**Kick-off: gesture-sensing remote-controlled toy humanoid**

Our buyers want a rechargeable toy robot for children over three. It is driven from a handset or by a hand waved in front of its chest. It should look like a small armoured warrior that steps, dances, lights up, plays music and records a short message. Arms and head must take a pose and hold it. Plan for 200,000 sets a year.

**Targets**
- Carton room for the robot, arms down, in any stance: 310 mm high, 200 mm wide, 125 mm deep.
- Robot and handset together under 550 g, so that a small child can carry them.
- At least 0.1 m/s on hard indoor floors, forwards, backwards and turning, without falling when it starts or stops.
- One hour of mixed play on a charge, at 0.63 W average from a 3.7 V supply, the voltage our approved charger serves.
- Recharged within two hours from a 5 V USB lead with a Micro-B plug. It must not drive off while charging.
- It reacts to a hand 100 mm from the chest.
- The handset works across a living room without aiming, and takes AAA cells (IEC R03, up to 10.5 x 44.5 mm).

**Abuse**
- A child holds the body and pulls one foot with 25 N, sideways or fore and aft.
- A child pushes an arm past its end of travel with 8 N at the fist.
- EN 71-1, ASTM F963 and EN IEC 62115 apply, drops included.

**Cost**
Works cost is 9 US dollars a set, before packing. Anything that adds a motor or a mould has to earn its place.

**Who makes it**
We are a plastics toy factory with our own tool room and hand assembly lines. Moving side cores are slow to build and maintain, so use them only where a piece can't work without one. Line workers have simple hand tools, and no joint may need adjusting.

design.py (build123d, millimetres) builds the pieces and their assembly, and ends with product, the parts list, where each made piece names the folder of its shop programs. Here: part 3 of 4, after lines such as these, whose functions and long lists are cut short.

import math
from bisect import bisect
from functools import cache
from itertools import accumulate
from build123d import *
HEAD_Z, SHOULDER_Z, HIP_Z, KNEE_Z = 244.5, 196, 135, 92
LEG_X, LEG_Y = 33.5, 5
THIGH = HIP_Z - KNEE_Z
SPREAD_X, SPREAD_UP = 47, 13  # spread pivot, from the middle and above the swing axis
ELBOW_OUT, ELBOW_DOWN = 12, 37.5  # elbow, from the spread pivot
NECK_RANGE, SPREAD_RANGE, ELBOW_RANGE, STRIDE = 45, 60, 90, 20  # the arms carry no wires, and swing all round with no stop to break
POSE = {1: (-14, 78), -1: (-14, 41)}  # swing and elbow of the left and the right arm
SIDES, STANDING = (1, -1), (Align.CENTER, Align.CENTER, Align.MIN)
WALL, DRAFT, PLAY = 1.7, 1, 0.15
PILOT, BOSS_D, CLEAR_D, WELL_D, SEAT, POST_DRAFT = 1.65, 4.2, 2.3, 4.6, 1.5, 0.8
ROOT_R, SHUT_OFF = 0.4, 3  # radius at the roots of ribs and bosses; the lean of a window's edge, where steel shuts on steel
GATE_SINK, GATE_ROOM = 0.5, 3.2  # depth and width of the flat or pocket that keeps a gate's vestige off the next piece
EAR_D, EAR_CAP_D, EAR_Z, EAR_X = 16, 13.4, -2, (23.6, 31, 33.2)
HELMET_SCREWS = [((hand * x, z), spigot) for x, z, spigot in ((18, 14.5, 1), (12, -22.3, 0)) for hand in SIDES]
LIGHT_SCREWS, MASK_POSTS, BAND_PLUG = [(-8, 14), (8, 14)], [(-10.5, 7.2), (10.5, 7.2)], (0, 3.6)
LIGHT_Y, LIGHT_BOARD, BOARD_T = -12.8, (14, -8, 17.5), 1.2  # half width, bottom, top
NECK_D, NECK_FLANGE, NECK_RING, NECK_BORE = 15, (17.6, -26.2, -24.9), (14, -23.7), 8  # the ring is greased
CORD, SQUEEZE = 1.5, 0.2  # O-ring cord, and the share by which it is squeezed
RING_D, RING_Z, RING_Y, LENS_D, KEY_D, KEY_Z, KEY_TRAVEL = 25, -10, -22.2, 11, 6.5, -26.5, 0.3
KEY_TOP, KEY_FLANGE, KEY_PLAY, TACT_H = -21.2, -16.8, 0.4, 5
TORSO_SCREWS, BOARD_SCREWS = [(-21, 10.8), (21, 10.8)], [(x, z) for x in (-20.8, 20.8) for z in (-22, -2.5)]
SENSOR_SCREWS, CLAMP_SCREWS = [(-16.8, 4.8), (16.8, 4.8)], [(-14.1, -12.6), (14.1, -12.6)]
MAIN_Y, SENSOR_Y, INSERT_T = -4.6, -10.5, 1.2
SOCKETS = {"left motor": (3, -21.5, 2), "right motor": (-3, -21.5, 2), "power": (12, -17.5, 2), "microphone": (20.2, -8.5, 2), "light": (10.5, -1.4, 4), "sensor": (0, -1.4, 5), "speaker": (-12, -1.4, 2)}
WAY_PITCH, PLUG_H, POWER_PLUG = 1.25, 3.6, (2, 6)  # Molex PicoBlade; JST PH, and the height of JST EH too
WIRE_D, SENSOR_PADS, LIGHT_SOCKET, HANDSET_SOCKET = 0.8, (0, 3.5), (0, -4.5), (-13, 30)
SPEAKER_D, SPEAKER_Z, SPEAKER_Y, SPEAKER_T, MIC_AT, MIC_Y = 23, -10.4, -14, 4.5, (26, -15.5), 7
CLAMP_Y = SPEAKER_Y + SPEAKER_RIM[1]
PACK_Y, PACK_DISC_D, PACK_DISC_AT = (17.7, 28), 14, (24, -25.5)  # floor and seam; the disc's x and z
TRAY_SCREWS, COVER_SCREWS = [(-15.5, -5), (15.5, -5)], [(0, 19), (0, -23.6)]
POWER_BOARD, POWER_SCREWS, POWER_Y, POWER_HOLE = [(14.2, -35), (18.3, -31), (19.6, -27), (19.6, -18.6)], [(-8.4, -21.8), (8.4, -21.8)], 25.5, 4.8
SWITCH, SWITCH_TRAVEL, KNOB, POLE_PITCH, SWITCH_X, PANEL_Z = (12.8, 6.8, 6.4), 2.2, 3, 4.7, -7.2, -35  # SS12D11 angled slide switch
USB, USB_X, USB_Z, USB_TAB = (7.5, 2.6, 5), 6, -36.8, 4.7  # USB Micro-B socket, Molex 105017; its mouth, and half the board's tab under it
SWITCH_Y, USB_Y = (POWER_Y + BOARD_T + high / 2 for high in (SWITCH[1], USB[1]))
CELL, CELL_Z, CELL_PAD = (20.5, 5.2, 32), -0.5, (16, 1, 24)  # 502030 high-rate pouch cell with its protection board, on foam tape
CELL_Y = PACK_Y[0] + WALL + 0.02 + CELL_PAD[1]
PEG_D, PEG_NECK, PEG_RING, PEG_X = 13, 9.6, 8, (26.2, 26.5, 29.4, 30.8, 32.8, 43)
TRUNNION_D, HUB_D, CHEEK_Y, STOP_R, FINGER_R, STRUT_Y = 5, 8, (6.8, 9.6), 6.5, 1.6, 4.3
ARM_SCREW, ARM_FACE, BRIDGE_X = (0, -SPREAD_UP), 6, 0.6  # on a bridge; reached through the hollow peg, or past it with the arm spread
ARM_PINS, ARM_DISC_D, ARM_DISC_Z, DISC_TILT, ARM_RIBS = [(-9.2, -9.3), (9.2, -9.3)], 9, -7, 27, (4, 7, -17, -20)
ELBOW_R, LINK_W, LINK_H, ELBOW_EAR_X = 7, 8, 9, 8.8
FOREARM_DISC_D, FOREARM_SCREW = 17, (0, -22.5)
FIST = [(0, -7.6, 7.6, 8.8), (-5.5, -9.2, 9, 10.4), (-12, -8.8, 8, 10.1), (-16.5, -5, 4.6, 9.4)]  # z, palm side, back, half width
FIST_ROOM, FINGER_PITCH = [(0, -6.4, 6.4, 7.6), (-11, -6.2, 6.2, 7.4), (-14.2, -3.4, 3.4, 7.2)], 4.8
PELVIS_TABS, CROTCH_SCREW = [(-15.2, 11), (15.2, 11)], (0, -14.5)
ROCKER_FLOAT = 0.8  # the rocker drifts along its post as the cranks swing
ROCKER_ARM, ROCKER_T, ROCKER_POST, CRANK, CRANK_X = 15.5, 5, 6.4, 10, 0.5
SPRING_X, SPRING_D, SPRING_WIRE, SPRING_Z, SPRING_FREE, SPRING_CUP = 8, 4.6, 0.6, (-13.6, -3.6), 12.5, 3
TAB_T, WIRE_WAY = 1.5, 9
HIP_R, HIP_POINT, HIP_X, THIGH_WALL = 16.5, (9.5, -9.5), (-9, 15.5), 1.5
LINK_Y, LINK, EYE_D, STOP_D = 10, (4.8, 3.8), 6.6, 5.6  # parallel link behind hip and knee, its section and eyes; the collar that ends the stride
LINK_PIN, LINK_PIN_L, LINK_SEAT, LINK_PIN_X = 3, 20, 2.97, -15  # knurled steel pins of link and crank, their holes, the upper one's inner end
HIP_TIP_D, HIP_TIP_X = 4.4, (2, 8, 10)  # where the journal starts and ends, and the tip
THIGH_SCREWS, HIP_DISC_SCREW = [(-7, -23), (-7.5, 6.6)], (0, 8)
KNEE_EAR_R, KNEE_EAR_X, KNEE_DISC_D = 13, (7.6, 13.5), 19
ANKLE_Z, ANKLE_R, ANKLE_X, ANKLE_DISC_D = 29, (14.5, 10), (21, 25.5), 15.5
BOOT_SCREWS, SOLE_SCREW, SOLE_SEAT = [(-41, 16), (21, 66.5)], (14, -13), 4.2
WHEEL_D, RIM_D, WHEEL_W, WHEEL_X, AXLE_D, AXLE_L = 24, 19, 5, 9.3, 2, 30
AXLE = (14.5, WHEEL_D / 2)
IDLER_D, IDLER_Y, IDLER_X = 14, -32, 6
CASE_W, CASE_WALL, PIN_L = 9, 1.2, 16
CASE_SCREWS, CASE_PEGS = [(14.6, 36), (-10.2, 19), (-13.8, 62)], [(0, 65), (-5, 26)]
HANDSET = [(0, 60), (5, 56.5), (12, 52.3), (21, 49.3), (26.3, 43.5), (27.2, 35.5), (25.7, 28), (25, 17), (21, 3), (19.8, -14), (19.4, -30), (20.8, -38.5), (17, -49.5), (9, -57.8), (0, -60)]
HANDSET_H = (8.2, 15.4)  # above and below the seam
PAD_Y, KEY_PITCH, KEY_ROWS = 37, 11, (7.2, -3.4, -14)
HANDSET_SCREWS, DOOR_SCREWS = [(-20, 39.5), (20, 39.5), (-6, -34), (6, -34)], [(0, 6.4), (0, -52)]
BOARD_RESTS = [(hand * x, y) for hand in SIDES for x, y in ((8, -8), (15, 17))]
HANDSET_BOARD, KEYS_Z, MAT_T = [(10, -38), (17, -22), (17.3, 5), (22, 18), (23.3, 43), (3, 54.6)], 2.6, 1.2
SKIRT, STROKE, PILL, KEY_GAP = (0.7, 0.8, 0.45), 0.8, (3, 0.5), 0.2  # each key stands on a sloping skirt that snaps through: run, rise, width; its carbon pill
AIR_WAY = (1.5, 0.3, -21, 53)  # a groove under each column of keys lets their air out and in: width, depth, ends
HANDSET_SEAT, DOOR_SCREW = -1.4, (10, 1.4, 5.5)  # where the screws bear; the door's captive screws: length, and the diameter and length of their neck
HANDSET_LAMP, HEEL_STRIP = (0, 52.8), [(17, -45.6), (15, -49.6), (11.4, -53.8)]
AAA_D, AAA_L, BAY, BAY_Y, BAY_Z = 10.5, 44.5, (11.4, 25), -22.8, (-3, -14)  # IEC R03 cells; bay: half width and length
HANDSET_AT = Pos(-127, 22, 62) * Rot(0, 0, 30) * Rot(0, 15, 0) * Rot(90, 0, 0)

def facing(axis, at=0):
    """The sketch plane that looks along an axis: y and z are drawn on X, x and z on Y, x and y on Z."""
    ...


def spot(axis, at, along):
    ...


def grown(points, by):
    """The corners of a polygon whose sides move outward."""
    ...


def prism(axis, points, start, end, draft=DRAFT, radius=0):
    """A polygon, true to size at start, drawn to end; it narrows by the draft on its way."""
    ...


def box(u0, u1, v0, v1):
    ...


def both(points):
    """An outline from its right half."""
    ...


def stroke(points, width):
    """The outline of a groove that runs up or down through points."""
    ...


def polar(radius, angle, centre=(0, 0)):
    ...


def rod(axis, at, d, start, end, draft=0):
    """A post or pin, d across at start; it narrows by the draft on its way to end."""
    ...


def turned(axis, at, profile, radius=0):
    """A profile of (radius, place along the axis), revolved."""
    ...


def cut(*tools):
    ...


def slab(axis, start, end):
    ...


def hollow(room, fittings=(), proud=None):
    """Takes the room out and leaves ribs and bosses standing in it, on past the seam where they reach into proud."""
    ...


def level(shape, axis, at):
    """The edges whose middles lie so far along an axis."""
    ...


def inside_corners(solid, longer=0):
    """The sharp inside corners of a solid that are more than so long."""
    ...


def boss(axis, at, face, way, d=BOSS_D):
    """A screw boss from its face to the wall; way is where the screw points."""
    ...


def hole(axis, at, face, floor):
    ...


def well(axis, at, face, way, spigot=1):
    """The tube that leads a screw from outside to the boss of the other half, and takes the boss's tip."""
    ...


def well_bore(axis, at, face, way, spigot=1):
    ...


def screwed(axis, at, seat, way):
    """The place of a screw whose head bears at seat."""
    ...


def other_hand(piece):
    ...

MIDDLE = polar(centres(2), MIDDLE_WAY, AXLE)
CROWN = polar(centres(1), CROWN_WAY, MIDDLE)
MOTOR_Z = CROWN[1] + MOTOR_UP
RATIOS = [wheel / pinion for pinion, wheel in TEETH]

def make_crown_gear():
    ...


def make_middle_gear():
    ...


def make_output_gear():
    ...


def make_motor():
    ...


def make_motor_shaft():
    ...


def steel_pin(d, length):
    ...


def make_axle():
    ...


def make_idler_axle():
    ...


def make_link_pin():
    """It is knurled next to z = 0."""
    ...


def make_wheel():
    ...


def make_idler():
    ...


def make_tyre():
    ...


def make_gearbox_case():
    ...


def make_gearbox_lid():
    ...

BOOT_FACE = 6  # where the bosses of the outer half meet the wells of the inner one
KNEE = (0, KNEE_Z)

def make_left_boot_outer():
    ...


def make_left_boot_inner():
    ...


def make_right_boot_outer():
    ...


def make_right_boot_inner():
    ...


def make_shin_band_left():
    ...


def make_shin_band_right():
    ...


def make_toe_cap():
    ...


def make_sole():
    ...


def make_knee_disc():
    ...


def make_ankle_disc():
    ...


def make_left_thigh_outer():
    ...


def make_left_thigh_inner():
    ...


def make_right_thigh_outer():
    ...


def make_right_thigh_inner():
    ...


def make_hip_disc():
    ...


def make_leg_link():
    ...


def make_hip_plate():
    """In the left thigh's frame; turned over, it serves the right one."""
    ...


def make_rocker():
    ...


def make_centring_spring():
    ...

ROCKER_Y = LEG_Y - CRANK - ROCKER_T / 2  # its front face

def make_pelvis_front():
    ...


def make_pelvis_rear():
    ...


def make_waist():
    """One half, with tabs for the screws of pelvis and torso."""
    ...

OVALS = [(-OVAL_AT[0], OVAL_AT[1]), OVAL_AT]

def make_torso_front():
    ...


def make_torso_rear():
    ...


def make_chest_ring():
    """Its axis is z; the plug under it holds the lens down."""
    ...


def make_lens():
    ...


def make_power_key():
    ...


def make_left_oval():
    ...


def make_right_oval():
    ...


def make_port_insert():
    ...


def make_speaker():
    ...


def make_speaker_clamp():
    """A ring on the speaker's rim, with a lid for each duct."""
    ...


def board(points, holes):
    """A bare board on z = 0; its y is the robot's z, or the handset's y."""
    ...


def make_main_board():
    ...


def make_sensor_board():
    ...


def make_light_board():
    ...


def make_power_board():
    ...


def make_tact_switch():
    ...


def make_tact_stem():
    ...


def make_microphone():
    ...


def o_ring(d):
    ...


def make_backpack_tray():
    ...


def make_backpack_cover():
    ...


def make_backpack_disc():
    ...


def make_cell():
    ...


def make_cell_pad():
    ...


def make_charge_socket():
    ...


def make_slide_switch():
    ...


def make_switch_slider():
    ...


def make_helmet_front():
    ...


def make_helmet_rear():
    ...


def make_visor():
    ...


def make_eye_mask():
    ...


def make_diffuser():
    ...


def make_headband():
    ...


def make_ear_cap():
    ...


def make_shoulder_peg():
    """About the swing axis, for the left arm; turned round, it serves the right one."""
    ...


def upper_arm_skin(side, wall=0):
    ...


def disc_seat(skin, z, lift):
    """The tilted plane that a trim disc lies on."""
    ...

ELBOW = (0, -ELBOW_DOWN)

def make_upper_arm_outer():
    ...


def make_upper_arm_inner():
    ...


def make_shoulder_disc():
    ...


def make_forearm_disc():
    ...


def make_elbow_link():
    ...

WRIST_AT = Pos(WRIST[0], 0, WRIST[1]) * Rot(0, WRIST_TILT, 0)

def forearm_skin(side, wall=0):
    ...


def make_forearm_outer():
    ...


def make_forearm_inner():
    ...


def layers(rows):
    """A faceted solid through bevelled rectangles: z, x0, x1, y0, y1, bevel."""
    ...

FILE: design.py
def fist_room(grow=0):
    hand = [(z, palm, back, -half, half, 1.5) for z, palm, back, half in FIST_ROOM]
    thumb = [(0, -7.1, 0.2, -9.6, -5, 0.8), (-7.5, -6.9, -2, -9.4, -5.2, 0.8)]
    return Solid.fuse(*(layers([(z - grow * (z < 0), x0 - grow, x1 + grow, y0 - grow, y1 + grow, c) for z, x0, x1, y0, y1, c in rows]) for rows in (hand, thumb)))


@cache
def make_left_fist():
    """On its wrist face, the knuckles toward -z and the thumb toward -y."""
    widest = FIST[1][0]
    with BuildPart() as part:
        add(layers([(z, palm, back, -half, half, 1.8) for z, palm, back, half in FIST]))
        add(layers([(0, -8.3, 1.8, -10.8, -4, 1.2), (widest, -10, 2, -12.2, -4, 1.2), (-9.5, -9.5, -1.5, -11.5, -4.5, 1.2)]))  # thumb
        fingers = [(-11, -9.8), (-8.1, -9.8), (-8, -11.7), (-4.6, -15.7), (4.2, -15.7), (7.2, -11.7), (11, -11.7), (11, -18), (-11, -18)]
        knuckles = [(8.4, widest), (8.3, -10.5), (11, -10.5), (11, -2), (8.3, -2)]
        cut(*[prism("y", groove, k * FINGER_PITCH - 0.45, k * FINGER_PITCH + 0.45, 0) for groove in (fingers, knuckles) for k in (-1, 0, 1)])
        hollow(fist_room(), [boss("z", (0, 0), 0, -1)])
        cut(hole("z", (0, 0), 0, -13.5))
    return part.part


def make_right_fist():
    return other_hand(make_left_fist())


# Handset
def key_shapes():
    """Each key's middle, and the outline of its opening."""
    bar = [(-6.6, -3.8, 2.2), (0, -2.6, 9), (6.6, -3.8, 2.2), (7, 1.9, 2.6), (0, 3.9, 9), (-7, 1.9, 2.6)]
    wedge, disc, oval = [polar(7.6, a) + (3,) for a in (90, 210, 330)], [polar(5.4, 60 * k) + (4.6,) for k in range(6)], [(-8.6, -3.9, 3), (8.6, -3.9, 3), (4.4, 4, 5), (-4.4, 4, 5)]
    keys = [(polar(9.7, a, (0, PAD_Y)), bar, a - 90) for a in (0, 90, 180, 270)] + [((0, PAD_Y + 0.4), wedge, 180), ((0, 17.3), oval, 0)]
    keys += [((hand * 15.9, 25.2), bar, 180 + hand * 48) for hand in SIDES] + [((0, y), disc, 0) for y in KEY_ROWS] + [((hand * KEY_PITCH, KEY_ROWS[1]), disc, 0) for hand in SIDES]
    keys += [((hand * (KEY_PITCH - 0.4), y), wedge, hand * turn) for hand in SIDES for y, turn in ((KEY_ROWS[0], 12), (KEY_ROWS[2], 48))]
    return [(at, [polar(math.hypot(x, y), math.degrees(math.atan2(y, x)) + turn, at) + (r,) for x, y, r in shape]) for at, shape, turn in keys]


@cache
def handset_skin(side, wall=0):
    high = HANDSET_H[side < 0] - wall
    count = len(HANDSET)
    flank = lambda z, grow, hand: Edge.make_spline([Vector(hand * x, y, side * z) for x, y in grown(both(HANDSET), grow - wall)[:count]], [Vector(hand * way * 5, 0, 0) for way in SIDES], parameters=list(range(count)), scale=False)
    return Solid.make_loft([Wire([flank(z, grow, hand) for hand in SIDES]) for z, grow in ((-bool(wall), 0), (high * 0.45, -0.35), (high * 0.8, -1.1), (high, -2.6))])


def make_handset_top():
    top, room = HANDSET_H[0], handset_skin(1, WALL)
    with BuildPart() as part:
        add(handset_skin(1))
        add([rod("z", (0, PAD_Y), 29.4, top - 0.5, top + 0.6, 20)] + [prism("z", box(hand * 10, hand * 20, 15.8, 17.6), top - 0.5, top + 0.4, 0, 0.8) for hand in SIDES])
        add(prism("z", both([(7.8, -20.3, 1.5), (10.8, -28, 3), (8.6, -43, 14), (3, -52.4, 3)]), top - 0.5, top + 0.5, 0))
        add([prism("z", stroke([(hand * x, y) for x, y in HEEL_STRIP], 2), 1, top + 1, 0, 0.5) & handset_skin(1).moved(Location((0, 0, 0.5))) for hand in SIDES])
        cut(rod("z", HANDSET_LAMP, 1.2, top - 2, top + 1))
        cut(prism("z", both([(5.6, -28.6, 2), (5.2, -38.5, 10), (1.8, -45.2, 1.8)]), top, top + 1, 0))
        hollow(room, [boss("z", at, KEYS_Z, 1) for at in HANDSET_SCREWS] + [rod("z", at, 2.4, KEYS_Z + MAT_T, top, -DRAFT) for at in MAT_POSTS])
        cut(*[prism("z", shape, top - 2, top + 1, 0) for _, shape in key_shapes()], *[hole("z", at, KEYS_Z, top - 1) for at in HANDSET_SCREWS])
    return part.part


MAT_POSTS = [(hand * x, y) for hand in SIDES for x, y in ((11.5, 46), (14, 15), (5.5, 1.9), (5.5, -8.7))]
PILLS = [Pos(*at, KEYS_Z + STROKE) for at, _ in key_shapes()]


def under_keys(grow=0):
    """The room under each key and its skirt."""
    (run, rise, width), base = SKIRT, KEYS_Z + MAT_T
    rooms = [grown(shape, run - width - KEY_GAP + grow) for _, shape in key_shapes()]
    return [prism("z", room, base, end, slope) for room in rooms for end, slope in ((KEYS_Z, 0), (base + rise + grow, math.degrees(math.atan2(run, rise))))]


def air_ways(grow=0):
    wide, deep, start, end = AIR_WAY
    return [prism("z", grown(box(x - wide / 2, x + wide / 2, start, end), grow), KEYS_Z, KEYS_Z + deep + grow, 10) for x in (-KEY_PITCH, 0, KEY_PITCH)]


def make_key_mat():
    (run, rise, _), base, top = SKIRT, KEYS_Z + MAT_T, HANDSET_H[0] + 1.8
    with BuildPart() as part:
        add(prism("z", both([(16.6, -20), (17, 5), (21.6, 18), (23, 32), (16.5, 35.5), (16, 46), (7, 51.6)]), KEYS_Z, base, 0, 0.5))
        for _, shape in key_shapes():
            add([prism("z", grown(shape, run - KEY_GAP), base, base + rise, math.degrees(math.atan2(run, rise))), prism("z", grown(shape, -KEY_GAP), base + rise, top)])
        cut(*under_keys(), *air_ways())
        add([rod("z", at, PILL[0], KEYS_Z + STROKE + PILL[1], base + rise) for at, _ in key_shapes()])
    return part.part


@cache
def make_key_pill():
    with BuildPart() as part:
        Cylinder(PILL[0] / 2, PILL[1], align=STANDING)
    return part.part


def bay(grow, start, end):
    return prism("z", grown(box(-BAY[0], BAY[0], BAY_Y - BAY[1], BAY_Y + BAY[1]), grow), start, end, -0.8, 0.6 + grow)


def door_outline(grow):
    return grown(both([(BAY[0] + 0.8, BAY_Y + BAY[1] + 0.8, 1), (4.5, BAY_Y + BAY[1] + 0.8, 0.5), (3.8, DOOR_SCREWS[0][1] + 3.6, 2.5)][::-1]
                      + [(BAY[0] + 0.8, BAY_Y - BAY[1] - 0.8, 1), (4.5, BAY_Y - BAY[1] - 0.8, 0.5), (3.8, DOOR_SCREWS[1][1] - 3.6, 2.5)]), grow)

DOOR_SEAT = BAY_Z[1] + 2
CELL_X, CELL_LEVEL, SADDLE_Y = 5.6, BAY_Z[1] + AAA_D / 2 + 0.1, 18
BAY_FOOT_R = 2  # it carries the wall round the door's rebate


def make_handset_bottom():
    bottom, face, tip = -HANDSET_H[1], KEYS_Z - BOARD_T, DOOR_SEAT - SEAT + DOOR_SCREW[0]
    room = handset_skin(-1, WALL)
    thread = DOOR_SEAT + DOOR_SCREW[0] - DOOR_SCREW[2]  # a door screw comes free here, just before its thread meets the door
    with BuildPart() as housing:
        add([bay(1.4, BAY_Z[0] + 1.3, bottom), slab("z", bottom + WALL, bottom)])
        fillet(inside_corners(housing.part), BAY_FOOT_R)
    with BuildPart() as part:
        add(handset_skin(-1))
        fittings = [housing.part, prism("z", door_outline(1.3), BAY_Z[1] + 1.3, bottom, -DRAFT) & slab("x", -7, 7)] + [well("z", at, face, 1, 0) for at in HANDSET_SCREWS]
        fittings += [rod("z", at, BOSS_D + 1.4, tip + 1.8, bottom, -POST_DRAFT) for at in DOOR_SCREWS] + [rod("z", at, 9.6, DOOR_SEAT + 1.3, bottom, -DRAFT) for at in DOOR_SCREWS]
        fittings += [boss("z", at, face, -1, 2.6) for at in BOARD_RESTS]
        hollow(room.fillet(WALL / 2, level(room, Axis.Z, bottom + WALL)), fittings, slab("z", 0, 5))
        cut(bay(0, BAY_Z[0], bottom), prism("z", door_outline(PLAY), BAY_Z[1], bottom, 0), *[well_bore("z", at, HANDSET_SEAT + SEAT, 1, 0) for at in HANDSET_SCREWS])
        cut(prism("z", box(BAY[0], BAY[0] + 0.8 + PLAY + GATE_SINK, BAY_Y - GATE_ROOM / 2, BAY_Y + GATE_ROOM / 2), BAY_Z[1], bottom, 0, ROOT_R))  # beside the door's gate
        cut(*[rod("z", at, CLEAR_D, HANDSET_SEAT, face) for at in HANDSET_SCREWS])
        rib = lambda x0, x1, end, near, far: prism("z", box(x0, x1, BAY_Y + end * (BAY[1] - near), BAY_Y + end * (BAY[1] - far)), BAY_Z[0] + 0.2, BAY_Z[1] + 0.3, 0.6)
        add([rib(hand * (BAY[0] - 2), hand * (BAY[0] + 0.6), end, 0.5, 1.9) for hand in SIDES for end in SIDES])  # the contacts slide in behind these
        add([rib(-1.8, 1.8, 1, 0.5, 1.9), rib(-0.65, 0.65, 1, -0.6, 1.2)])  # parts plus from minus
        beds = [rod("y", (hand * CELL_X, CELL_LEVEL), AAA_D + 0.2, BAY_Y - BAY[1], BAY_Y + BAY[1]) for hand in SIDES]
        add([prism("z", box(-BAY[0] - 0.6, BAY[0] + 0.6, y - 0.65, y + 0.65), BAY_Z[0] + 0.2, CELL_LEVEL + 1.6).cut(*beds) for y in (BAY_Y - SADDLE_Y, BAY_Y + SADDLE_Y)])  # saddles keep the cells in line
        fillet(level(inside_corners(part.part, 30), Axis.Z, BAY_Z[0]) + level(inside_corners(part.part), Axis.Z, BAY_Z[0] + 1.3), ROOT_R)
        cut(*[rod("z", at, 6.7, DOOR_SEAT, bottom) for at in DOOR_SCREWS], *[rod("z", at, CLEAR_D, thread, DOOR_SEAT, -DRAFT) for at in DOOR_SCREWS], *[hole("z", at, thread, tip + 0.6) for at in DOOR_SCREWS])
        cut(*[prism("z", box(hand * CELL_X - 1.3, hand * CELL_X + 1.3, BAY_Y + BAY[1] - 1.2, BAY_Y + BAY[1]), BAY_Z[0], BAY_Z[0] + 2, 0) for hand in SIDES])
    return part.part


def make_battery_door():
    bottom = -HANDSET_H[1]
    with BuildPart() as part:
        add(prism("z", door_outline(0), bottom, BAY_Z[1], 0))
        add([rod("z", at, 6.4, BAY_Z[1], DOOR_SEAT) for at in DOOR_SCREWS])
        cut(*[rod("z", at, d, bottom, top) for at in DOOR_SCREWS for d, top in ((4.2, DOOR_SEAT - SEAT), (PILOT, DOOR_SEAT))])  # driven through once, a screw hangs by its neck
    return part.part


def make_handset_board():
    return board(both(HANDSET_BOARD), HANDSET_SCREWS)


def make_aaa_cell():
    with BuildPart() as part:
        add(turned("z", (0, 0), [(0, 0), (4.75, 0), (AAA_D / 2 - 0.1, 0.5), (AAA_D / 2 - 0.1, 42.6), (4.75, 43.1), (1.85, 43.1), (1.85, AAA_L - 0.2), (0, AAA_L - 0.2)]))
    return part.part


def cell_contact(places, tag):
    """A plate on the bay's end wall at y = 0, with a coil or a stud toward +y at each place: (x, its height)."""
    xs, half = [x for x, _ in places], AAA_D / 2 - 0.05
    with BuildPart() as part:
        add(prism("y", box(min(xs) - 4.7, max(xs) + 4.7, -half, half), 0, 0.3, 0, 1))
        add([turned("y", (x, 0), [(3.4, 0.3), (2, high), (1.4, high), (2.8, 0.3)] if high > 2 else [(0, 0.3), (2.4, 0.3), (2, high), (0, high)]) for x, high in places])
        if tag:
            add(prism("y", box(-1, 1, half, half + 3.15), 0, 0.3, 0))
    return part.part


# Bought parts
@cache
def tapping_screw(length, head=3.8):
    with BuildPart() as part:
        add(turned("z", (0, 0), [(0, -length), (0.2, -length), (1, 1.6 - length), (1, 0), (head / 2, 0), *([(head / 2, 0.5), (1.9, 0.5)] if head > 4 else []), (1.9, 0.95), (1.3, 1.66), (0, 1.66)]))
        cut(*[prism("z", box(-a, a, -b, b), 1.7, 0.7, 0) for a, b in ((1.1, 0.25), (0.25, 1.1))])
    return part.part


@cache
def make_door_screw():
    length, neck, plain = DOOR_SCREW
    with BuildPart() as part:
        add(tapping_screw(length) & slab("z", 0, 2))
        add(turned("z", (0, 0), [(0, -length), (0.7, -length), (1, 0.4 - length), (1, -plain - 0.3), (neck / 2, -plain), (neck / 2, 0), (0, 0)]))
    return part.part


def along(axis, at, start, way=1):
    """The place of a piece whose own z runs along an axis."""
    normal = spot(axis, (0, 0), way)
    return Plane(spot(axis, at, start), x_dir=facing(axis).y_dir.cross(normal), z_dir=normal).location


HIP = {hand: Pos(hand * LEG_X, LEG_Y, HIP_Z) for hand in SIDES}
BOOT = {hand: Pos(hand * LEG_X, LEG_Y, 0) for hand in SIDES}
PELVIS_AT, TORSO_AT, HEAD_AT = Pos(0, 0, HIP_Z), Pos(0, 0, SHOULDER_Z), Pos(0, 0, HEAD_Z)
TURN = {hand: Rot(0, 0, 90 - 90 * hand) for hand in SIDES}  # the arms' pieces serve both sides, turned half round
PEG = {hand: TORSO_AT * Rot(-POSE[hand][0], 0, 0) * TURN[hand] for hand in SIDES}
ARM = {hand: PEG[hand] * Pos(SPREAD_X, 0, SPREAD_UP) for hand in SIDES}
FORE = {hand: ARM[hand] * Pos(ELBOW_OUT, 0, -ELBOW_DOWN) * Rot(-hand * POSE[hand][1], 0, 0) for hand in SIDES}
FIST_AT = {hand: FORE[hand] * WRIST_AT * TURN[hand] for hand in SIDES}
MAIN_AT, SENSOR_AT, LIGHT_AT = TORSO_AT * along("y", (0, 0), MAIN_Y), TORSO_AT * along("y", (0, 0), SENSOR_Y + BOARD_T, -1), HEAD_AT * along("y", (0, 0), LIGHT_Y + BOARD_T, -1)
SWITCH_AT, USB_AT = TORSO_AT * Pos(SWITCH_X, SWITCH_Y, PANEL_Z), TORSO_AT * Pos(USB_X, USB_Y, USB_Z)
LINK_PINS = [((LINK_Y, 0), LINK_PIN_X, 1), ((-CRANK, 0), CRANK_X, -1), ((LINK_Y, -THIGH), LINK_PIN_L / 2, -1)]  # at hip, crank and knee: place, knurled end, way
CELL_END, CELL_STUD = BAY[1] - 0.05, 1.4  # contacts; the shortest pip of an IEC R03 cell, 0.8, reaches the stud between the ribs, and a flat end doesn't
CELL_COIL = 2 * CELL_END - CELL_STUD - (AAA_L - 0.2)

if __name__ == "__main__":
    screw, middle_screw, long_screw, washer_screw = tapping_screw(6), tapping_screw(8), tapping_screw(10), tapping_screw(6, 7)
    assembly = Compound(children=[
        TORSO_AT * make_torso_front(),  # Torso front-1
        TORSO_AT * make_torso_rear(),  # Torso rear-1
        *[TORSO_AT * screwed("y", at, SEAT - 2, -1) * screw for at in TORSO_SCREWS],  # Torso screw
        *[TORSO_AT * screwed("y", at, TAB_T + SEAT, -1) * long_screw for at in OVALS],  # Belly screw
        TORSO_AT * along("y", (0, RING_Z), RING_Y, -1) * make_chest_ring(),  # Chest ring-1
        TORSO_AT * along("y", (0, RING_Z), RING_Y, -1) * make_lens(),  # Lens-1
        TORSO_AT * Pos(0, 0, KEY_Z) * make_power_key(),  # Power key-1
        TORSO_AT * make_left_oval(),  # Left oval-1
        TORSO_AT * make_right_oval(),  # Right oval-1
        TORSO_AT * make_port_insert(),  # Port insert-1
        SENSOR_AT * make_sensor_board(),  # Sensor board-1
        *[TORSO_AT * screwed("y", at, SENSOR_Y + BOARD_T, -1) * screw for at in SENSOR_SCREWS],  # Sensor screw
        TORSO_AT * Pos(0, SPEAKER_Y, SPEAKER_Z) * make_speaker(),  # Speaker-1
        TORSO_AT * make_speaker_clamp(),  # Speaker clamp-1
        *[TORSO_AT * screwed("y", at, CLAMP_Y + SEAT, -1) * screw for at in CLAMP_SCREWS],  # Clamp screw
        MAIN_AT * make_main_board(),  # Main board-1
        *[TORSO_AT * screwed("y", at, MAIN_Y + BOARD_T, -1) * screw for at in BOARD_SCREWS],  # Board screw
        TORSO_AT * along("y", (0, KEY_Z), MAIN_Y, -1) * make_tact_switch(),  # Tact switch-1
        TORSO_AT * along("y", (0, KEY_Z), MAIN_Y, -1) * make_tact_stem(),  # Tact stem-1
        TORSO_AT * along("y", MIC_AT, MIC_Y, -1) * make_microphone(),  # Microphone-1
        TORSO_AT * make_backpack_tray(),  # Backpack tray-1
        TORSO_AT * make_backpack_cover(),  # Backpack cover-1
        *[TORSO_AT * screwed("y", at, PACK_Y[0] + 2.2, -1) * middle_screw for at in TRAY_SCREWS],  # Tray screw
        *[TORSO_AT * screwed("y", at, PACK_Y[1] + SEAT, -1) * screw for at in COVER_SCREWS],  # Cover screw
        *[TORSO_AT * along("x", (PACK_Y[1], PACK_DISC_AT[1]), hand * PACK_DISC_AT[0], hand) * make_backpack_disc() for hand in SIDES],  # Backpack disc
        TORSO_AT * Pos(0, CELL_Y + CELL[1] / 2, CELL_Z) * make_cell(),  # Cell-1
        TORSO_AT * Pos(0, CELL_Y - CELL_PAD[1], CELL_Z) * make_cell_pad(),  # Cell pad-1
        TORSO_AT * along("y", (0, 0), POWER_Y) * make_power_board(),  # Power board-1
        *[TORSO_AT * screwed("y", at, POWER_Y + BOARD_T, -1) * screw for at in POWER_SCREWS],  # Power screw
        SWITCH_AT * make_slide_switch(),  # Slide switch-1
        SWITCH_AT * Pos(SWITCH_TRAVEL / 2, 0, 0) * make_switch_slider(),  # Switch slider-1
        USB_AT * make_charge_socket(),  # Charge socket-1
        HEAD_AT * make_helmet_front(),  # Helmet front-1
        HEAD_AT * make_helmet_rear(),  # Helmet rear-1
        *[HEAD_AT * screwed("y", at, SEAT - spigot, -1) * screw for at, spigot in HELMET_SCREWS],  # Helmet screw
        HEAD_AT * make_visor(),  # Visor-1
        HEAD_AT * make_eye_mask(),  # Eye mask-1
        HEAD_AT * make_diffuser(),  # Diffuser-1
        LIGHT_AT * make_light_board(),  # Light board-1
        *[HEAD_AT * screwed("y", at, LIGHT_Y + BOARD_T, -1) * screw for at in LIGHT_SCREWS],  # Light screw
        HEAD_AT * make_headband(),  # Headband-1
        *[HEAD_AT * along("x", (0, EAR_Z), 0, hand) * make_ear_cap() for hand in SIDES],  # Ear cap
        HEAD_AT * Pos(0, 0, NECK_RING[1]) * o_ring(NECK_RING[0]),  # Neck ring-1
        *[PEG[hand] * make_shoulder_peg() for hand in SIDES],  # Shoulder peg
        *[PEG[hand] * along("x", (0, 0), PEG_X[2] - 0.9) * o_ring(PEG_RING) for hand in SIDES],  # Shoulder ring
        *[ARM[hand] * along("y", (0, 0), side * (CHEEK_Y[0] + 0.8)) * o_ring(TRUNNION_D) for hand in SIDES for side in SIDES],  # Spread ring
        *[ARM[hand] * make_upper_arm_outer() for hand in SIDES],  # Upper arm outer
        *[ARM[hand] * make_upper_arm_inner() for hand in SIDES],  # Upper arm inner
        *[ARM[hand] * Pos(disc_seat(upper_arm_skin(1), ARM_DISC_Z, 0.6).origin) * make_shoulder_disc() for hand in SIDES],  # Shoulder disc
        *[ARM[hand] * screwed("x", ELBOW, ELBOW_OUT - LINK_W / 2 - PLAY - SEAT, 1) * screw for hand in SIDES],  # Elbow screw
        *[ARM[hand] * screwed("x", ARM_SCREW, ARM_FACE - SEAT, 1) * screw for hand in SIDES],  # Arm screw
        *[FORE[hand] * TURN[hand] * along("x", (0, 0), LINK_W / 2 - 1) * o_ring(TRUNNION_D) for hand in SIDES],  # Elbow ring
        *[FORE[hand] * TURN[hand] * make_elbow_link() for hand in SIDES],  # Elbow link
        *[FORE[hand] * make_forearm_outer() for hand in SIDES],  # Forearm outer
        *[FORE[hand] * make_forearm_inner() for hand in SIDES],  # Forearm inner
        *[FORE[hand] * screwed("x", FOREARM_SCREW, LINK_W / 2 + SEAT, -1) * screw for hand in SIDES],  # Forearm screw
        *[FORE[hand] * Pos(disc_seat(forearm_skin(1), FOREARM_SCREW[1], 0.1).origin) * make_forearm_disc() for hand in SIDES],  # Forearm disc
        FIST_AT[1] * make_left_fist(),  # Left fist-1
        FIST_AT[-1] * make_right_fist(),  # Right fist-1
        *[FIST_AT[hand] * Pos(0, 0, WALL) * screw for hand in SIDES],  # Fist screw
        *[PELVIS_AT * TURN[side] * make_waist() for side in SIDES],  # Waist
        PELVIS_AT * make_pelvis_front(),  # Pelvis front-1
        PELVIS_AT * make_pelvis_rear(),  # Pelvis rear-1
        *[PELVIS_AT * screwed("y", at, TAB_T + SEAT, -1) * long_screw for at in PELVIS_TABS],  # Waist screw
        PELVIS_AT * screwed("y", CROTCH_SCREW, SEAT - TAB_T, -1) * screw,  # Pelvis screw-1
        PELVIS_AT * Pos(0, LEG_Y - CRANK, 0) * make_rocker(),  # Rocker-1
        PELVIS_AT * screwed("y", (0, 0), ROCKER_Y + ROCKER_T + ROCKER_FLOAT, -1) * tapping_screw(6, 8),  # Rocker screw-1
        *[PELVIS_AT * Pos(hand * SPRING_X, LEG_Y - CRANK, SPRING_Z[0]) * make_centring_spring() for hand in SIDES],  # Centring spring
        *[HIP[hand] * Rot(0, 90 - 90 * hand, 0) * make_hip_plate() for hand in SIDES],  # Hip plate
        HIP[1] * make_left_thigh_outer(),  # Left thigh outer-1
        HIP[1] * make_left_thigh_inner(),  # Left thigh inner-1
        HIP[-1] * make_right_thigh_outer(),  # Right thigh outer-1
        HIP[-1] * make_right_thigh_inner(),  # Right thigh inner-1
        *[HIP[hand] * screwed("x", at, hand * SEAT, -hand) * screw for hand in SIDES for at in THIGH_SCREWS],  # Thigh screw
        *[HIP[hand] * screwed("x", (0, 0), hand * HIP_TIP_X[2], -hand) * washer_screw for hand in SIDES],  # Hip screw
        *[HIP[hand] * Rot(0, 0, 90 - 90 * hand) * Pos(HIP_X[1], 0, 0) * make_hip_disc() for hand in SIDES],  # Hip disc
        *[HIP[hand] * screwed("x", HIP_DISC_SCREW, hand * (HIP_X[1] + SEAT), -hand) * screw for hand in SIDES],  # Hip disc screw
        *[HIP[hand] * Pos(0, LINK_Y, 0) * make_leg_link() for hand in SIDES],  # Leg link
        *[HIP[hand] * along("x", at, hand * x, hand * way) * make_link_pin() for hand in SIDES for at, x, way in LINK_PINS],  # Link pin
        BOOT[1] * make_left_boot_outer(),  # Left boot outer-1
        BOOT[1] * make_left_boot_inner(),  # Left boot inner-1
        BOOT[-1] * make_right_boot_outer(),  # Right boot outer-1
        BOOT[-1] * make_right_boot_inner(),  # Right boot inner-1
        *[BOOT[hand] * screwed("x", at, hand * (face - SEAT), hand) * screw for hand in SIDES for at, face in [(KNEE, -KNEE_EAR_X[0])] + [(at, BOOT_FACE) for at in BOOT_SCREWS]],  # Boot screw
        *[BOOT[hand] * make_shin_band_left() for hand in SIDES],  # Shin band left
        *[BOOT[hand] * make_shin_band_right() for hand in SIDES],  # Shin band right
        *[BOOT[hand] * make_toe_cap() for hand in SIDES],  # Toe cap
        *[BOOT[hand] * make_sole() for hand in SIDES],  # Sole
        *[BOOT[hand] * screwed("z", (side * SOLE_SCREW[0], SOLE_SCREW[1]), SOLE_SEAT, 1) * screw for hand in SIDES for side in SIDES],  # Sole screw
        *[BOOT[hand] * along("x", KNEE, hand * KNEE_EAR_X[1], hand) * make_knee_disc() for hand in SIDES],  # Knee disc
        *[BOOT[hand] * along("x", (0, ANKLE_Z), hand * ANKLE_X[1], hand) * make_ankle_disc() for hand in SIDES],  # Ankle disc
        *[BOOT[hand] * make_gearbox_case() for hand in SIDES],  # Gearbox case
        *[BOOT[hand] * make_gearbox_lid() for hand in SIDES],  # Gearbox lid
        *[BOOT[hand] * screwed("x", at, SEAT, -1) * screw for hand in SIDES for at in CASE_SCREWS],  # Gearbox screw
        *[BOOT[hand] * Pos(0, CROWN[0], MOTOR_Z) * make_motor() for hand in SIDES],  # Motor
        *[BOOT[hand] * Pos(0, CROWN[0], MOTOR_Z) * make_motor_shaft() for hand in SIDES],  # Motor shaft
        *[BOOT[hand] * Pos(0, *CROWN) * make_crown_gear() for hand in SIDES],  # Crown gear
        *[BOOT[hand] * Pos(0, *MIDDLE) * make_middle_gear() for hand in SIDES],  # Middle gear
        *[BOOT[hand] * Pos(0, *AXLE) * make_output_gear() for hand in SIDES],  # Output gear
        *[BOOT[hand] * along("x", at, -PIN_L / 2) * steel_pin(AXLE_D, PIN_L) for hand in SIDES for at in (CROWN, MIDDLE)],  # Gear pin
        *[BOOT[hand] * along("x", AXLE, -AXLE_L / 2) * make_axle() for hand in SIDES],  # Axle
        *[BOOT[hand] * along("x", AXLE, side * WHEEL_X, side) * make_wheel() for hand in SIDES for side in SIDES],  # Wheel
        *[BOOT[hand] * along("x", AXLE, side * WHEEL_X, side) * make_tyre() for hand in SIDES for side in SIDES],  # Tyre
        *[BOOT[hand] * along("x", (IDLER_Y, IDLER_D / 2), -AXLE_L / 2) * make_idler_axle() for hand in SIDES],  # Idler axle
        *[BOOT[hand] * along("x", (IDLER_Y, IDLER_D / 2), side * IDLER_X, side) * make_idler() for hand in SIDES for side in SIDES],  # Idler
        HANDSET_AT * make_handset_top(),  # Handset top-1
        HANDSET_AT * make_handset_bottom(),  # Handset bottom-1
        HANDSET_AT * make_key_mat(),  # Key mat-1
        *[HANDSET_AT * place * make_key_pill() for place in PILLS],  # Key pill
        HANDSET_AT * Pos(0, 0, KEYS_Z - BOARD_T) * make_handset_board(),  # Handset board-1
        *[HANDSET_AT * screwed("z", at, HANDSET_SEAT, 1) * middle_screw for at in HANDSET_SCREWS],  # Handset screw
        HANDSET_AT * make_battery_door(),  # Battery door-1
        *[HANDSET_AT * screwed("z", at, DOOR_SEAT - SEAT, 1) * make_door_screw() for at in DOOR_SCREWS],  # Door screw
        *[HANDSET_AT * along("y", (side * CELL_X, CELL_LEVEL), BAY_Y + side * (CELL_COIL - CELL_END), side) * make_aaa_cell() for side in SIDES],  # AAA cell
        HANDSET_AT * Pos(0, BAY_Y - CELL_END, CELL_LEVEL) * cell_contact([(CELL_X, CELL_COIL + 0.3), (-CELL_X, CELL_STUD + 0.03)], False),  # Bridge contact-1
        HANDSET_AT * Pos(CELL_X, BAY_Y + CELL_END, CELL_LEVEL) * TURN[-1] * cell_contact([(0, CELL_STUD + 0.03)], True),  # Plus contact-1
        HANDSET_AT * Pos(-CELL_X, BAY_Y + CELL_END, CELL_LEVEL) * TURN[-1] * cell_contact([(0, CELL_COIL + 0.3)], True),  # Minus contact-1
    ])

    X, Y, Z, BACK_X, BACK_Y, DOWN = [1, 0, 0], [0, 1, 0], [0, 0, 1], [-1, 0, 0], [0, -1, 0], [0, 0, -1]
    YELLOW, BLACK, GREY, TEAL, WHITE = "#f4a816 plastic", "#1c1c1e plastic", "#666b6c plastic", "#1a93a0 plastic", "#eeeef0 plastic"
    HANDS = {1: ("left", 1), -1: ("right", 2)}

    def made(material, finish, *names):
        return {name: {"folder": name.lower().replace(" ", "_"), "material": material, "finish": finish} for name in names}

    def bought(name, material, finish, **grams):
        return {piece.replace("_", " "): {"bought": name, "material": material, "finish": finish, "grams": mass} for piece, mass in grams.items()}

    def copies(name, count=1, set_number=1):
        return [f"{name}-{count * (set_number - 1) + k + 1}" for k in range(count)]

    def at(place, x=0, y=0, z=0):
        return [round(v, 4) for v in (place * Pos(x, y, z)).position]

    def toward(place, x=0, y=0, z=0):
        return [round(a - b, 4) for a, b in zip(at(place, x, y, z), at(place))]

    def put(names, way=None, travel=30, **more):
        return {"put": names if isinstance(names, list) else [names], **({"from": way, "travel": travel} if way else {}), **more}

    def group(name, *steps):
        return {"group": name, "steps": list(steps)}

    def joint(name, on, moves, where, axis, limits=None, kind="hinge", **more):
        return {"name": name, "type": kind, "on": on, "moves": moves, "at": where, "axis": axis, **({"range": limits} if limits else {}), **more}

    def ends(name, limits, a, b):
        return [{"joint": name, "at": limit, "between": [a, b]} for limit in limits]

    MOTOR_NAME = "130 motor 3.7 V 0.4 W 6300 rpm with 8-tooth pinion and 100 nF capacitor"
    pieces = {
        **made("ABS", YELLOW, "Helmet front", "Helmet rear", "Torso front", "Torso rear", "Pelvis front", "Pelvis rear", "Shoulder peg", "Upper arm inner", "Forearm outer", "Forearm inner",
               "Left fist", "Right fist", "Left boot outer", "Left boot inner", "Right boot outer", "Right boot inner"),
        **made("ABS", BLACK, "Eye mask", "Port insert", "Speaker clamp", "Backpack tray", "Backpack cover", "Waist", "Upper arm outer", "Left thigh outer", "Left thigh inner",
               "Right thigh outer", "Right thigh inner", "Shin band left", "Shin band right", "Toe cap", "Sole", "Wheel"),
        **made("ABS", GREY, "Headband", "Ear cap", "Chest ring", "Left oval", "Right oval"),
        **made("ABS", "#3c3e40 plastic", "Power key"),
        **made("ABS", TEAL, "Shoulder disc", "Elbow link", "Forearm disc", "Hip disc", "Knee disc", "Ankle disc", "Backpack disc"),
        **made("ABS", WHITE, "Handset top", "Handset bottom", "Battery door"),
        **made("PC", "smoked clear", "Visor"), **made("PC", "#4a4644 plastic", "Lens"), **made("PS", "#4fc0ff plastic", "Diffuser"),
        **made("acetal (POM)", WHITE, "Rocker", "Hip plate", "Leg link", "Crown gear", "Output gear", "Idler", "Gearbox case", "Gearbox lid"), **made("PA6", WHITE, "Middle gear"),
        **made("TPE", "black rubber", "Tyre"), **made("silicone", "#2c3032 rubber", "Key mat"),
        **made("spring steel", "spring steel", "Centring spring"), **made("cold-heading steel C10C", "nickel", "Axle", "Idler axle"), **made("bolt steel 23MnB4", "zinc steel", "Link pin"),
        **made("FR4", "green", "Main board", "Power board", "Sensor board", "Light board", "Handset board"),
        **{f"{name} screw": {"bought": "TAPPING 2x6"} for name in ("Helmet", "Light", "Torso", "Clamp", "Board", "Power", "Sensor", "Cover", "Arm", "Elbow", "Forearm", "Fist", "Pelvis", "Thigh", "Hip disc", "Boot", "Sole", "Gearbox")},
        **{f"{name} screw": {"bought": "TAPPING 2x8"} for name in ("Tray", "Handset")},
        **{f"{name} screw": {"bought": "TAPPING 2x10"} for name in ("Belly", "Waist")},
        **{f"{name} screw": {"bought": f"washer-head tapping screw 2 x 6, head {head}", "material": "steel", "finish": "zinc steel", "grams": 0.35,
                             "threads": [{"male": True, "d": 2, "pitch": -0.9, "from": [0, 0, 0], "to": [0, 0, -6]}]} for name, head in (("Rocker", 8), ("Hip", 7))},
        "Door screw": {"bought": "captive thread-forming screw 2 x 10, neck 1.4 x 5.5, blunt", "material": "steel", "finish": "zinc steel", "grams": 0.25,
                       "threads": [{"male": True, "d": 2, "pitch": -0.9, "from": [0, 0, -DOOR_SCREW[2]], "to": [0, 0, -DOOR_SCREW[0]]}]},
        **{f"{name} ring": {"bought": f"ORING {d}x{CORD}"} for name, d in (("Neck", NECK_RING[0]), ("Shoulder", PEG_RING), ("Spread", TRUNNION_D), ("Elbow", TRUNNION_D))},
        "Gear pin": {"bought": f"ISO2338 {AXLE_D}x{PIN_L}"}, "AAA cell": {"bought": "CELL AAA"},
        **bought(MOTOR_NAME, "steel", "zinc steel", Motor=16), **bought(MOTOR_NAME, "brass", "brass", Motor_shaft=1.1),  # a steel shaft with a brass pinion
        **bought("lithium pouch cell 502030 3.7 V 200 mAh 15C with 3 A protection board, thermistor cut-off and JST PH plug", "aluminium", "aluminium", Cell=6.5),
        **bought("double-sided EVA foam tape 16 x 24 x 1", "foam", "black rubber", Cell_pad=0.05),
        **bought("speaker 23 mm 8 ohm 0.5 W", "steel", "zinc steel", Speaker=4), **bought("electret microphone 6 x 2.7", "aluminium", "aluminium", Microphone=0.2),
        **bought("tact switch 6 x 6 x 5", "plastic", BLACK, Tact_switch=0.2, Tact_stem=0.04), **bought("angled changeover slide switch SS12D11 2 A", "plastic", BLACK, Slide_switch=1.2, Switch_slider=0.1),
        **bought("USB Micro-B socket 5 V", "steel", "nickel", Charge_socket=0.3), **bought("conductive carbon pill 3 x 0.5, under 100 ohm", "silicone", "black rubber", Key_pill=0.005),
        **bought("AAA spring and stud contact plate", "steel", "nickel", Bridge_contact=0.8), **bought("AAA stud contact plate", "steel", "nickel", Plus_contact=0.35),
        **bought("AAA spring contact plate", "steel", "nickel", Minus_contact=0.5),  # the coils are 8 long when free, and drawn 0.3 longer than fitted
    }
    for name in ("Bridge contact", "Minus contact"):
        pieces[name]["flexible"] = True
    bodies = {"trunk": ["Torso front-1"], "rocker": ["Rocker-1"], "power key": ["Power key-1", "Tact stem-1"], "slider": ["Switch slider-1"],
              "head": ["Helmet front-1", "Helmet rear-1", "Visor-1", "Eye mask-1", "Diffuser-1", "Light board-1", "Headband-1", *copies("Ear cap", 2), *copies("Helmet screw", 4), *copies("Light screw", 2)]}
    joins = [[a, b, "solder"] for a, b in (("Tact switch-1", "Main board-1"), ("Slide switch-1", "Power board-1"), ("Charge socket-1", "Power board-1"))]
    joins += [[a, b, "glue"] for a, b in (("Headband-1", "Helmet rear-1"), ("Chest ring-1", "Torso front-1"), ("Microphone-1", "Torso rear-1"), ("Cell pad-1", "Backpack tray-1"), ("Cell-1", "Cell pad-1"))]
    joins += [["Key mat-1", pill, "overmould"] for pill in copies("Key pill", len(PILLS))]
    joints = [joint("neck", "trunk", "head", at(HEAD_AT, z=NECK_RING[1]), Z, [-NECK_RANGE, NECK_RANGE], holds_by=["Neck ring-1", "Helmet front-1"]),
              joint("rocker", "trunk", "rocker", at(PELVIS_AT, y=LEG_Y - CRANK), Y, kind="turn-slide"),
              # The switch's own dome returns the key. Below 0 only the key moves, in its free play, and the stem stays
              joint("power key", "trunk", "power key", at(TORSO_AT, 0, KEY_FLANGE, KEY_Z), Y, [-KEY_PLAY, KEY_TRAVEL], "slide", holds_by="hand"),
              joint("battery switch", "trunk", "slider", at(SWITCH_AT), BACK_X, [0, SWITCH_TRAVEL], "slide", holds_by=["Switch slider-1", "Slide switch-1"])]
    stops = [*ends("neck", (-NECK_RANGE, NECK_RANGE), "Helmet rear-1", "Torso front-1"), *ends("left hip", (-STRIDE, STRIDE), "Left thigh inner-1", "Hip plate-1"),
             *ends("battery switch", (0, SWITCH_TRAVEL), "Switch slider-1", "Slide switch-1"),
             *ends("power key", [-KEY_PLAY], "Power key-1", "Torso front-1"), *ends("power key", [KEY_TRAVEL], "Tact stem-1", "Tact switch-1")]
    loops, couples, springs, drives, wheels, tools, order = [], [], [], [], [], [], []

    for hand, (side, n) in HANDS.items():
        out, inward, hip, boot = [hand, 0, 0], [-hand, 0, 0], HIP[hand], BOOT[hand]
        one, pair = lambda name: f"{name}-{n}", lambda name: copies(name, 2, n)
        fist, thigh_outer, thigh_inner, boot_outer, boot_inner = (f"{side.title()} {name}-1" for name in ("fist", "thigh outer", "thigh inner", "boot outer", "boot inner"))

        # The arm is posed by hand, and spread a little to pass the hip; its fist is closed, and carries nothing
        elbow = [limit - POSE[hand][1] for limit in (0, ELBOW_RANGE)]
        tools += [{"on": fist, "at": at(FIST_AT[hand], z=FIST[-1][0]), "payload_kg": 0}]
        bodies |= {f"{side} peg": [one("Shoulder peg"), one("Shoulder ring"), *pair("Spread ring")],
                   f"{side} upper arm": [*map(one, ("Upper arm outer", "Upper arm inner", "Shoulder disc", "Arm screw", "Elbow screw"))],
                   f"{side} forearm": [fist, *map(one, ("Elbow link", "Elbow ring", "Forearm outer", "Forearm inner", "Forearm screw", "Forearm disc", "Fist screw"))]}
        joins += [[a, one(b), "glue"] for a, b in ((one("Shoulder disc"), "Upper arm outer"), (one("Forearm disc"), "Forearm outer"), (fist, "Forearm inner"))]  # bonded, a fist can't undo its screw
        joints += [joint(f"{side} swing", "trunk", f"{side} peg", at(PEG[hand], PEG_X[3]), BACK_X, holds_by=[one("Shoulder ring"), "Torso front-1"], after={f"{side} spread": 8}),
                   joint(f"{side} spread", f"{side} peg", f"{side} upper arm", at(ARM[hand]), toward(ARM[hand], y=-1), [0, SPREAD_RANGE], holds_by=[pair("Spread ring")[0], one("Upper arm outer")]),
                   joint(f"{side} elbow", f"{side} upper arm", f"{side} forearm", at(FORE[hand]), BACK_X, elbow, holds_by=[one("Elbow ring"), one("Upper arm outer")])]
        stops += ends(f"{side} spread", (0, SPREAD_RANGE), one("Shoulder peg"), one("Upper arm outer"))
        stops += ends(f"{side} elbow", elbow, one("Elbow link"), one("Upper arm inner"))
        order += [group(f"{side} forearm", put(one("Forearm inner")), put(fist, toward(FIST_AT[hand], z=-1)), put(one("Fist screw"), toward(FIST_AT[hand], z=1)), put(one("Elbow link"), out),
                        put(one("Forearm outer"), out), put(one("Forearm screw"), out), put(one("Forearm disc"), out), put(one("Elbow ring"), X, 10)),
                  group(f"{side} peg", put(one("Shoulder peg")), put(one("Shoulder ring"), inward, 10), *(put(ring, toward(ARM[hand], y=way), 10) for ring, way in zip(pair("Spread ring"), SIDES))),
                  group(f"{side} arm", put(one("Upper arm inner")), put(f"@{side} peg", path=[toward(ARM[hand], *move) for move in ((4.3, 0, 0), (0, 0, 10.6), (45, 0, 0))]),
                        put(f"@{side} forearm", out, 50), put(one("Upper arm outer"), out, 40), put(one("Elbow screw"), inward, 15), put(one("Arm screw"), inward, 35), put(one("Shoulder disc"), out))]

        # The leg and its drive
        hip_pin, crank_pin, knee_pin = copies("Link pin", 3, n)
        bodies |= {f"{side} thigh": [thigh_outer, thigh_inner, crank_pin, one("Hip disc"), one("Hip disc screw"), *pair("Thigh screw")], f"{side} link": [one("Leg link")],
                   f"{side} boot": [boot_outer, boot_inner, knee_pin, *map(one, ("Shin band left", "Shin band right", "Toe cap", "Sole", "Knee disc", "Ankle disc", "Gearbox case", "Gearbox lid", "Motor")),
                                    *copies("Boot screw", 3, n), *copies("Gearbox screw", 3, n), *pair("Sole screw"), *pair("Gear pin")],
                   f"{side} wheels": [one("Axle"), one("Output gear"), *pair("Wheel"), *pair("Tyre")], f"{side} idlers": [one("Idler axle"), *pair("Idler")],
                   f"{side} middle gear": [one("Middle gear")], f"{side} crown gear": [one("Crown gear")], f"{side} rotor": [one("Motor shaft")]}
        joins += [[a, b, "glue"] for a, b in [(one("Knee disc"), boot_outer), (one("Ankle disc"), boot_outer), *zip((one("Shin band left"), one("Shin band right")), (boot_outer, boot_inner)[::hand])]]
        joins += [[a, b, "press"] for a, b in [(hip_pin, one("Hip plate")), (crank_pin, thigh_inner), (knee_pin, boot_outer), (one("Output gear"), one("Axle")),
                                               *zip(pair("Gear pin"), [one("Gearbox case")] * 2), *zip(pair("Wheel"), [one("Axle")] * 2), *zip(pair("Idler"), [one("Idler axle")] * 2)]]
        joins += [[a, b, "snap"] for a, b in zip(pair("Tyre"), pair("Wheel"))]  # a tyre is stretched over the bead, and drives by the 2% of stretch that stays
        # The foot drives swing the hips against the springs. Both have stops; the right hip, the knees and the links take their range from the left hip
        joints += [joint(f"{side} hip", "trunk", f"{side} thigh", at(hip), BACK_X, [-STRIDE, STRIDE] if hand > 0 else None, holds_by="load"),
                   joint(f"{side} knee", f"{side} thigh", f"{side} boot", at(boot, z=KNEE_Z), BACK_X),
                   joint(f"{side} link", "trunk", f"{side} link", at(hip, y=LINK_Y), BACK_X),
                   *(joint(f"{side} {name}", f"{side} boot", f"{side} {name}", at(boot, 0, *centre), X)
                     for name, centre in (("wheels", AXLE), ("middle gear", MIDDLE), ("crown gear", CROWN), ("idlers", (IDLER_Y, IDLER_D / 2)))),
                   joint(f"{side} rotor", f"{side} boot", f"{side} rotor", at(boot, 0, CROWN[0], MOTOR_Z), Z)]
        loops += [{"between": [f"{side} link", f"{side} boot"], "at": at(boot, 0, LINK_Y, KNEE_Z), "axis": X},
                  {"between": [f"{side} thigh", "rocker"], "type": "slot", "at": at(PELVIS_AT, hand * ROCKER_ARM, LEG_Y - CRANK), "axis": Y, "along": X}]
        couples += [{"follows": f"{side} middle gear", "drive": f"{side} wheels", "ratio": -RATIOS[2], "between": [one("Middle gear"), one("Output gear")]},
                    {"follows": f"{side} crown gear", "drive": f"{side} middle gear", "ratio": -RATIOS[1], "between": [one("Crown gear"), one("Middle gear")]},
                    {"follows": f"{side} rotor", "drive": f"{side} crown gear", "ratio": RATIOS[0], "between": [one("Motor shaft"), one("Crown gear")]}]
        springs += [{"copy": one("Centring spring"), **{end: [on, at(PELVIS_AT, hand * SPRING_X, LEG_Y - CRANK, z)] for end, on, z in zip(("from", "to"), ("trunk", "rocker"), SPRING_Z)}}]
        drives += [{"joint": f"{side} wheels", "by": [one("Motor"), one("Motor shaft")], "rated": 0.02, "peak": 0.07, "speed": 780}]  # 2.2 mN m at stall, 48:1, 68% efficient; speed without load
        wheels += [[f"{side} wheels", pair("Tyre")[0]], [f"{side} idlers", pair("Idler")[0]]]
        order += [group(f"{side} axle", put(one("Axle")), put(one("Output gear"), X)),
                  group(f"{side} gearbox", put(one("Gearbox case")), put(pair("Gear pin"), X), put(one("Crown gear"), X), put(one("Middle gear"), X), put(f"@{side} axle", X),
                        put([one("Motor"), one("Motor shaft")], X), put(one("Gearbox lid"), X), put(copies("Gearbox screw", 3, n), X),
                        *(put(pair(name)[k], [way, 0, 0], 12) for name in ("Wheel", "Tyre") for k, way in enumerate(SIDES))),
                  group(f"{side} idlers", put(one("Idler axle")), *(put(idler, [way, 0, 0], 15) for idler, way in zip(pair("Idler"), SIDES))),
                  group(f"{side} boot half", put(boot_outer), put(knee_pin, inward), put(f"@{side} gearbox", inward, 45), put(f"@{side} idlers", inward, 40), put(one("Toe cap"), inward)),
                  group(f"{side} thigh half", put(thigh_inner), put(crank_pin, inward)),
                  group(f"{side} hip", put(one("Hip plate")), put(hip_pin, out), put(f"@{side} thigh half", out, 40)),
                  # The motor lead is laid in the open thigh, and its plug put through the inner shell's window before that goes on
                  group(f"{side} leg", put(f"@{side} boot half"), put(thigh_outer, inward, 45), put(one("Leg link"), inward), put(f"@{side} hip", inward, 45), put([*pair("Thigh screw"), one("Hip screw")], out),
                        put(one("Hip disc"), out), put(one("Hip disc screw"), out), put(boot_inner, inward, 45), put(copies("Boot screw", 3, n), inward),
                        put(one("Sole"), DOWN), put(pair("Sole screw"), DOWN), put(one("Shin band left"), X), put(one("Shin band right"), BACK_X), put([one("Knee disc"), one("Ankle disc")], out))]

    order += [group("rocker", put("Rocker-1"), put(copies("Centring spring", 2), DOWN)),
              group("lower body", put("Pelvis front-1"), put("@rocker", Y), put("Rocker screw-1", Y), put("@left leg", Y, 60), put("@right leg", Y, 60), put("Waist-1", Y, 40), put("Waist-2", Y),
                    put("Pelvis rear-1", Y, 50), put(["Pelvis screw-1", *copies("Waist screw", 2)], Y)),
              group("board", put("Main board-1"), put(["Tact switch-1", "Tact stem-1"], BACK_Y)), group("back", put("Torso rear-1"), put("Microphone-1", BACK_Y)),
              group("power", put("Power board-1"), put("Charge socket-1", Y), put(["Slide switch-1", "Switch slider-1"], Y)),
              group("face", put("Helmet front-1"), put("Visor-1", Y), put("Eye mask-1", Y), put("Diffuser-1", Y), put("Light board-1", Y), put(copies("Light screw", 2), Y),
                    put(copies("Ear cap", 2), Y)),
              # The lead is soldered to the contacts in the open bottom shell, and plugged into the board before the handset is closed
              group("bay", put("Handset bottom-1"), put(["Bridge contact-1", "Plus contact-1", "Minus contact-1"], toward(HANDSET_AT, z=-1))),
              group("keys", put("Key mat-1"), put(copies("Key pill", len(PILLS)), toward(HANDSET_AT, z=-1))),
              group("handset", put("Handset top-1"), *(put(names, toward(HANDSET_AT, z=-1)) for names in (
                  "@keys", "Handset board-1", "@bay", copies("Handset screw", 4), copies("AAA cell", 2), "Battery door-1", copies("Door screw", 2)))),
              put("Torso front-1"), put("Lens-1", BACK_Y), put("Chest ring-1", BACK_Y), put("Power key-1", Y), put("Speaker-1", Y), put("Speaker clamp-1", Y),
              put(copies("Clamp screw", 2), Y), put("Port insert-1", Y), put("Sensor board-1", Y), put(copies("Sensor screw", 2), Y), put("@board", Y), put(copies("Board screw", 4), Y),
              put("@left arm", Y, 90), put("@right arm", Y, 90), put("@lower body", Y, 100), put("@back", Y, 50), put(copies("Torso screw", 2), Y),
              put(["Left oval-1", "Right oval-1"], BACK_Y), put(copies("Belly screw", 2), Y),
              put("Neck ring-1", Z, 10), put("@face", BACK_Y, 50), put("Helmet rear-1", Y, 50), put(copies("Helmet screw", 4), Y), put("Headband-1", Z, 40),
              # The power lead, plugged into the main board, hangs out of the back; it goes through the tray and is plugged into the power board, and then the cell
              put("Backpack tray-1", Y), put(copies("Tray screw", 2), Y), put("@power", Y), put(copies("Power screw", 2), Y), put("Cell pad-1", Y), put(["Cell-1", *copies("Backpack disc", 2)], Y),
              put("Backpack cover-1", Y), put(copies("Cover screw", 2), Y), put("@handset", BACK_X)]

    def wires(colours, step, *way):
        """Wires side by side through (body, frame, point, direction), step apart."""
        moved = lambda point, k: [v + (k - (len(colours) - 1) / 2) * s for v, s in zip(point, step)]
        return [{"d": WIRE_D, "finish": f"{colour} plastic", "through": [[on, at(frame, *moved(point, k)), toward(frame, *heading)] for on, frame, point, heading in way]} for k, colour in enumerate(colours)]

    def inside(*way):
        return [("trunk", TORSO_AT, point, heading) for point, heading in way]

    def plug(name):
        x, z, _ = SOCKETS[name]
        return inside(((x, MAIN_Y + BOARD_T + (POWER_PLUG[1] if name == "power" else PLUG_H), z), BACK_Y))[0]

    # Rails: VBUS 5 V 0.2 A from the charge socket to the MCP73831 charger, with its lamp, on the power board; VBAT 3.7 V from the cell, clamped at 5.1 V against motors that are pushed along;
    # 3.0 V 0.1 A from the XC6206 regulator. The slide switch puts the cell on VBAT (on) or on the charger's output (off), so that the motors can't run while it charges.
    # VBAT's peak is 1.3 A (motors 2 x 0.45, sound 0.34, the rest 0.06): 6.5C of the cell's 15C, and 0.26 V across the 0.2 ohm of cell and protection. Starts are ramped over 0.2 s.
    # Its mean in play is 0.17 A (motors 0.22 A for 40% of the time, sound 0.07 A for half of it, eyes 0.02, controller and radio 0.025): an hour on 85% of 200 mAh. Driving without a pause, it lasts half that.
    # Each motor: one bridge of the DRV8847, limited to 0.45 A, by a red and black pair through knee, hip and waist; the controller reads each shunt, and stops a motor that has stalled.
    # Speaker: PAM8302A, blue pair. Microphone: ADC input, white pair. Eye LEDs: three outputs, four wires through the neck.
    # Gesture emitters and receiver: two outputs pulsed at 38 kHz and one input, five wires. Chest key: wake input, on the board; it stops the motors.
    # Cell and power lead: red and black pairs. At the power board the cell has a JST PH plug and the lead a JST EH, 3 A, so that they can't be swapped; the lead's other end is JST PH.
    # Handset: 3 V 25 mA from its two cells, by a red and black pair that is soldered to the contacts and plugged into the board.
    # Leads end on the bodies of plugs and terminals; the slack of 10 mm at neck, hips and knees isn't drawn
    PAIR, ACROSS, cables = ("red", "black"), (WAY_PITCH, 0, 0), []
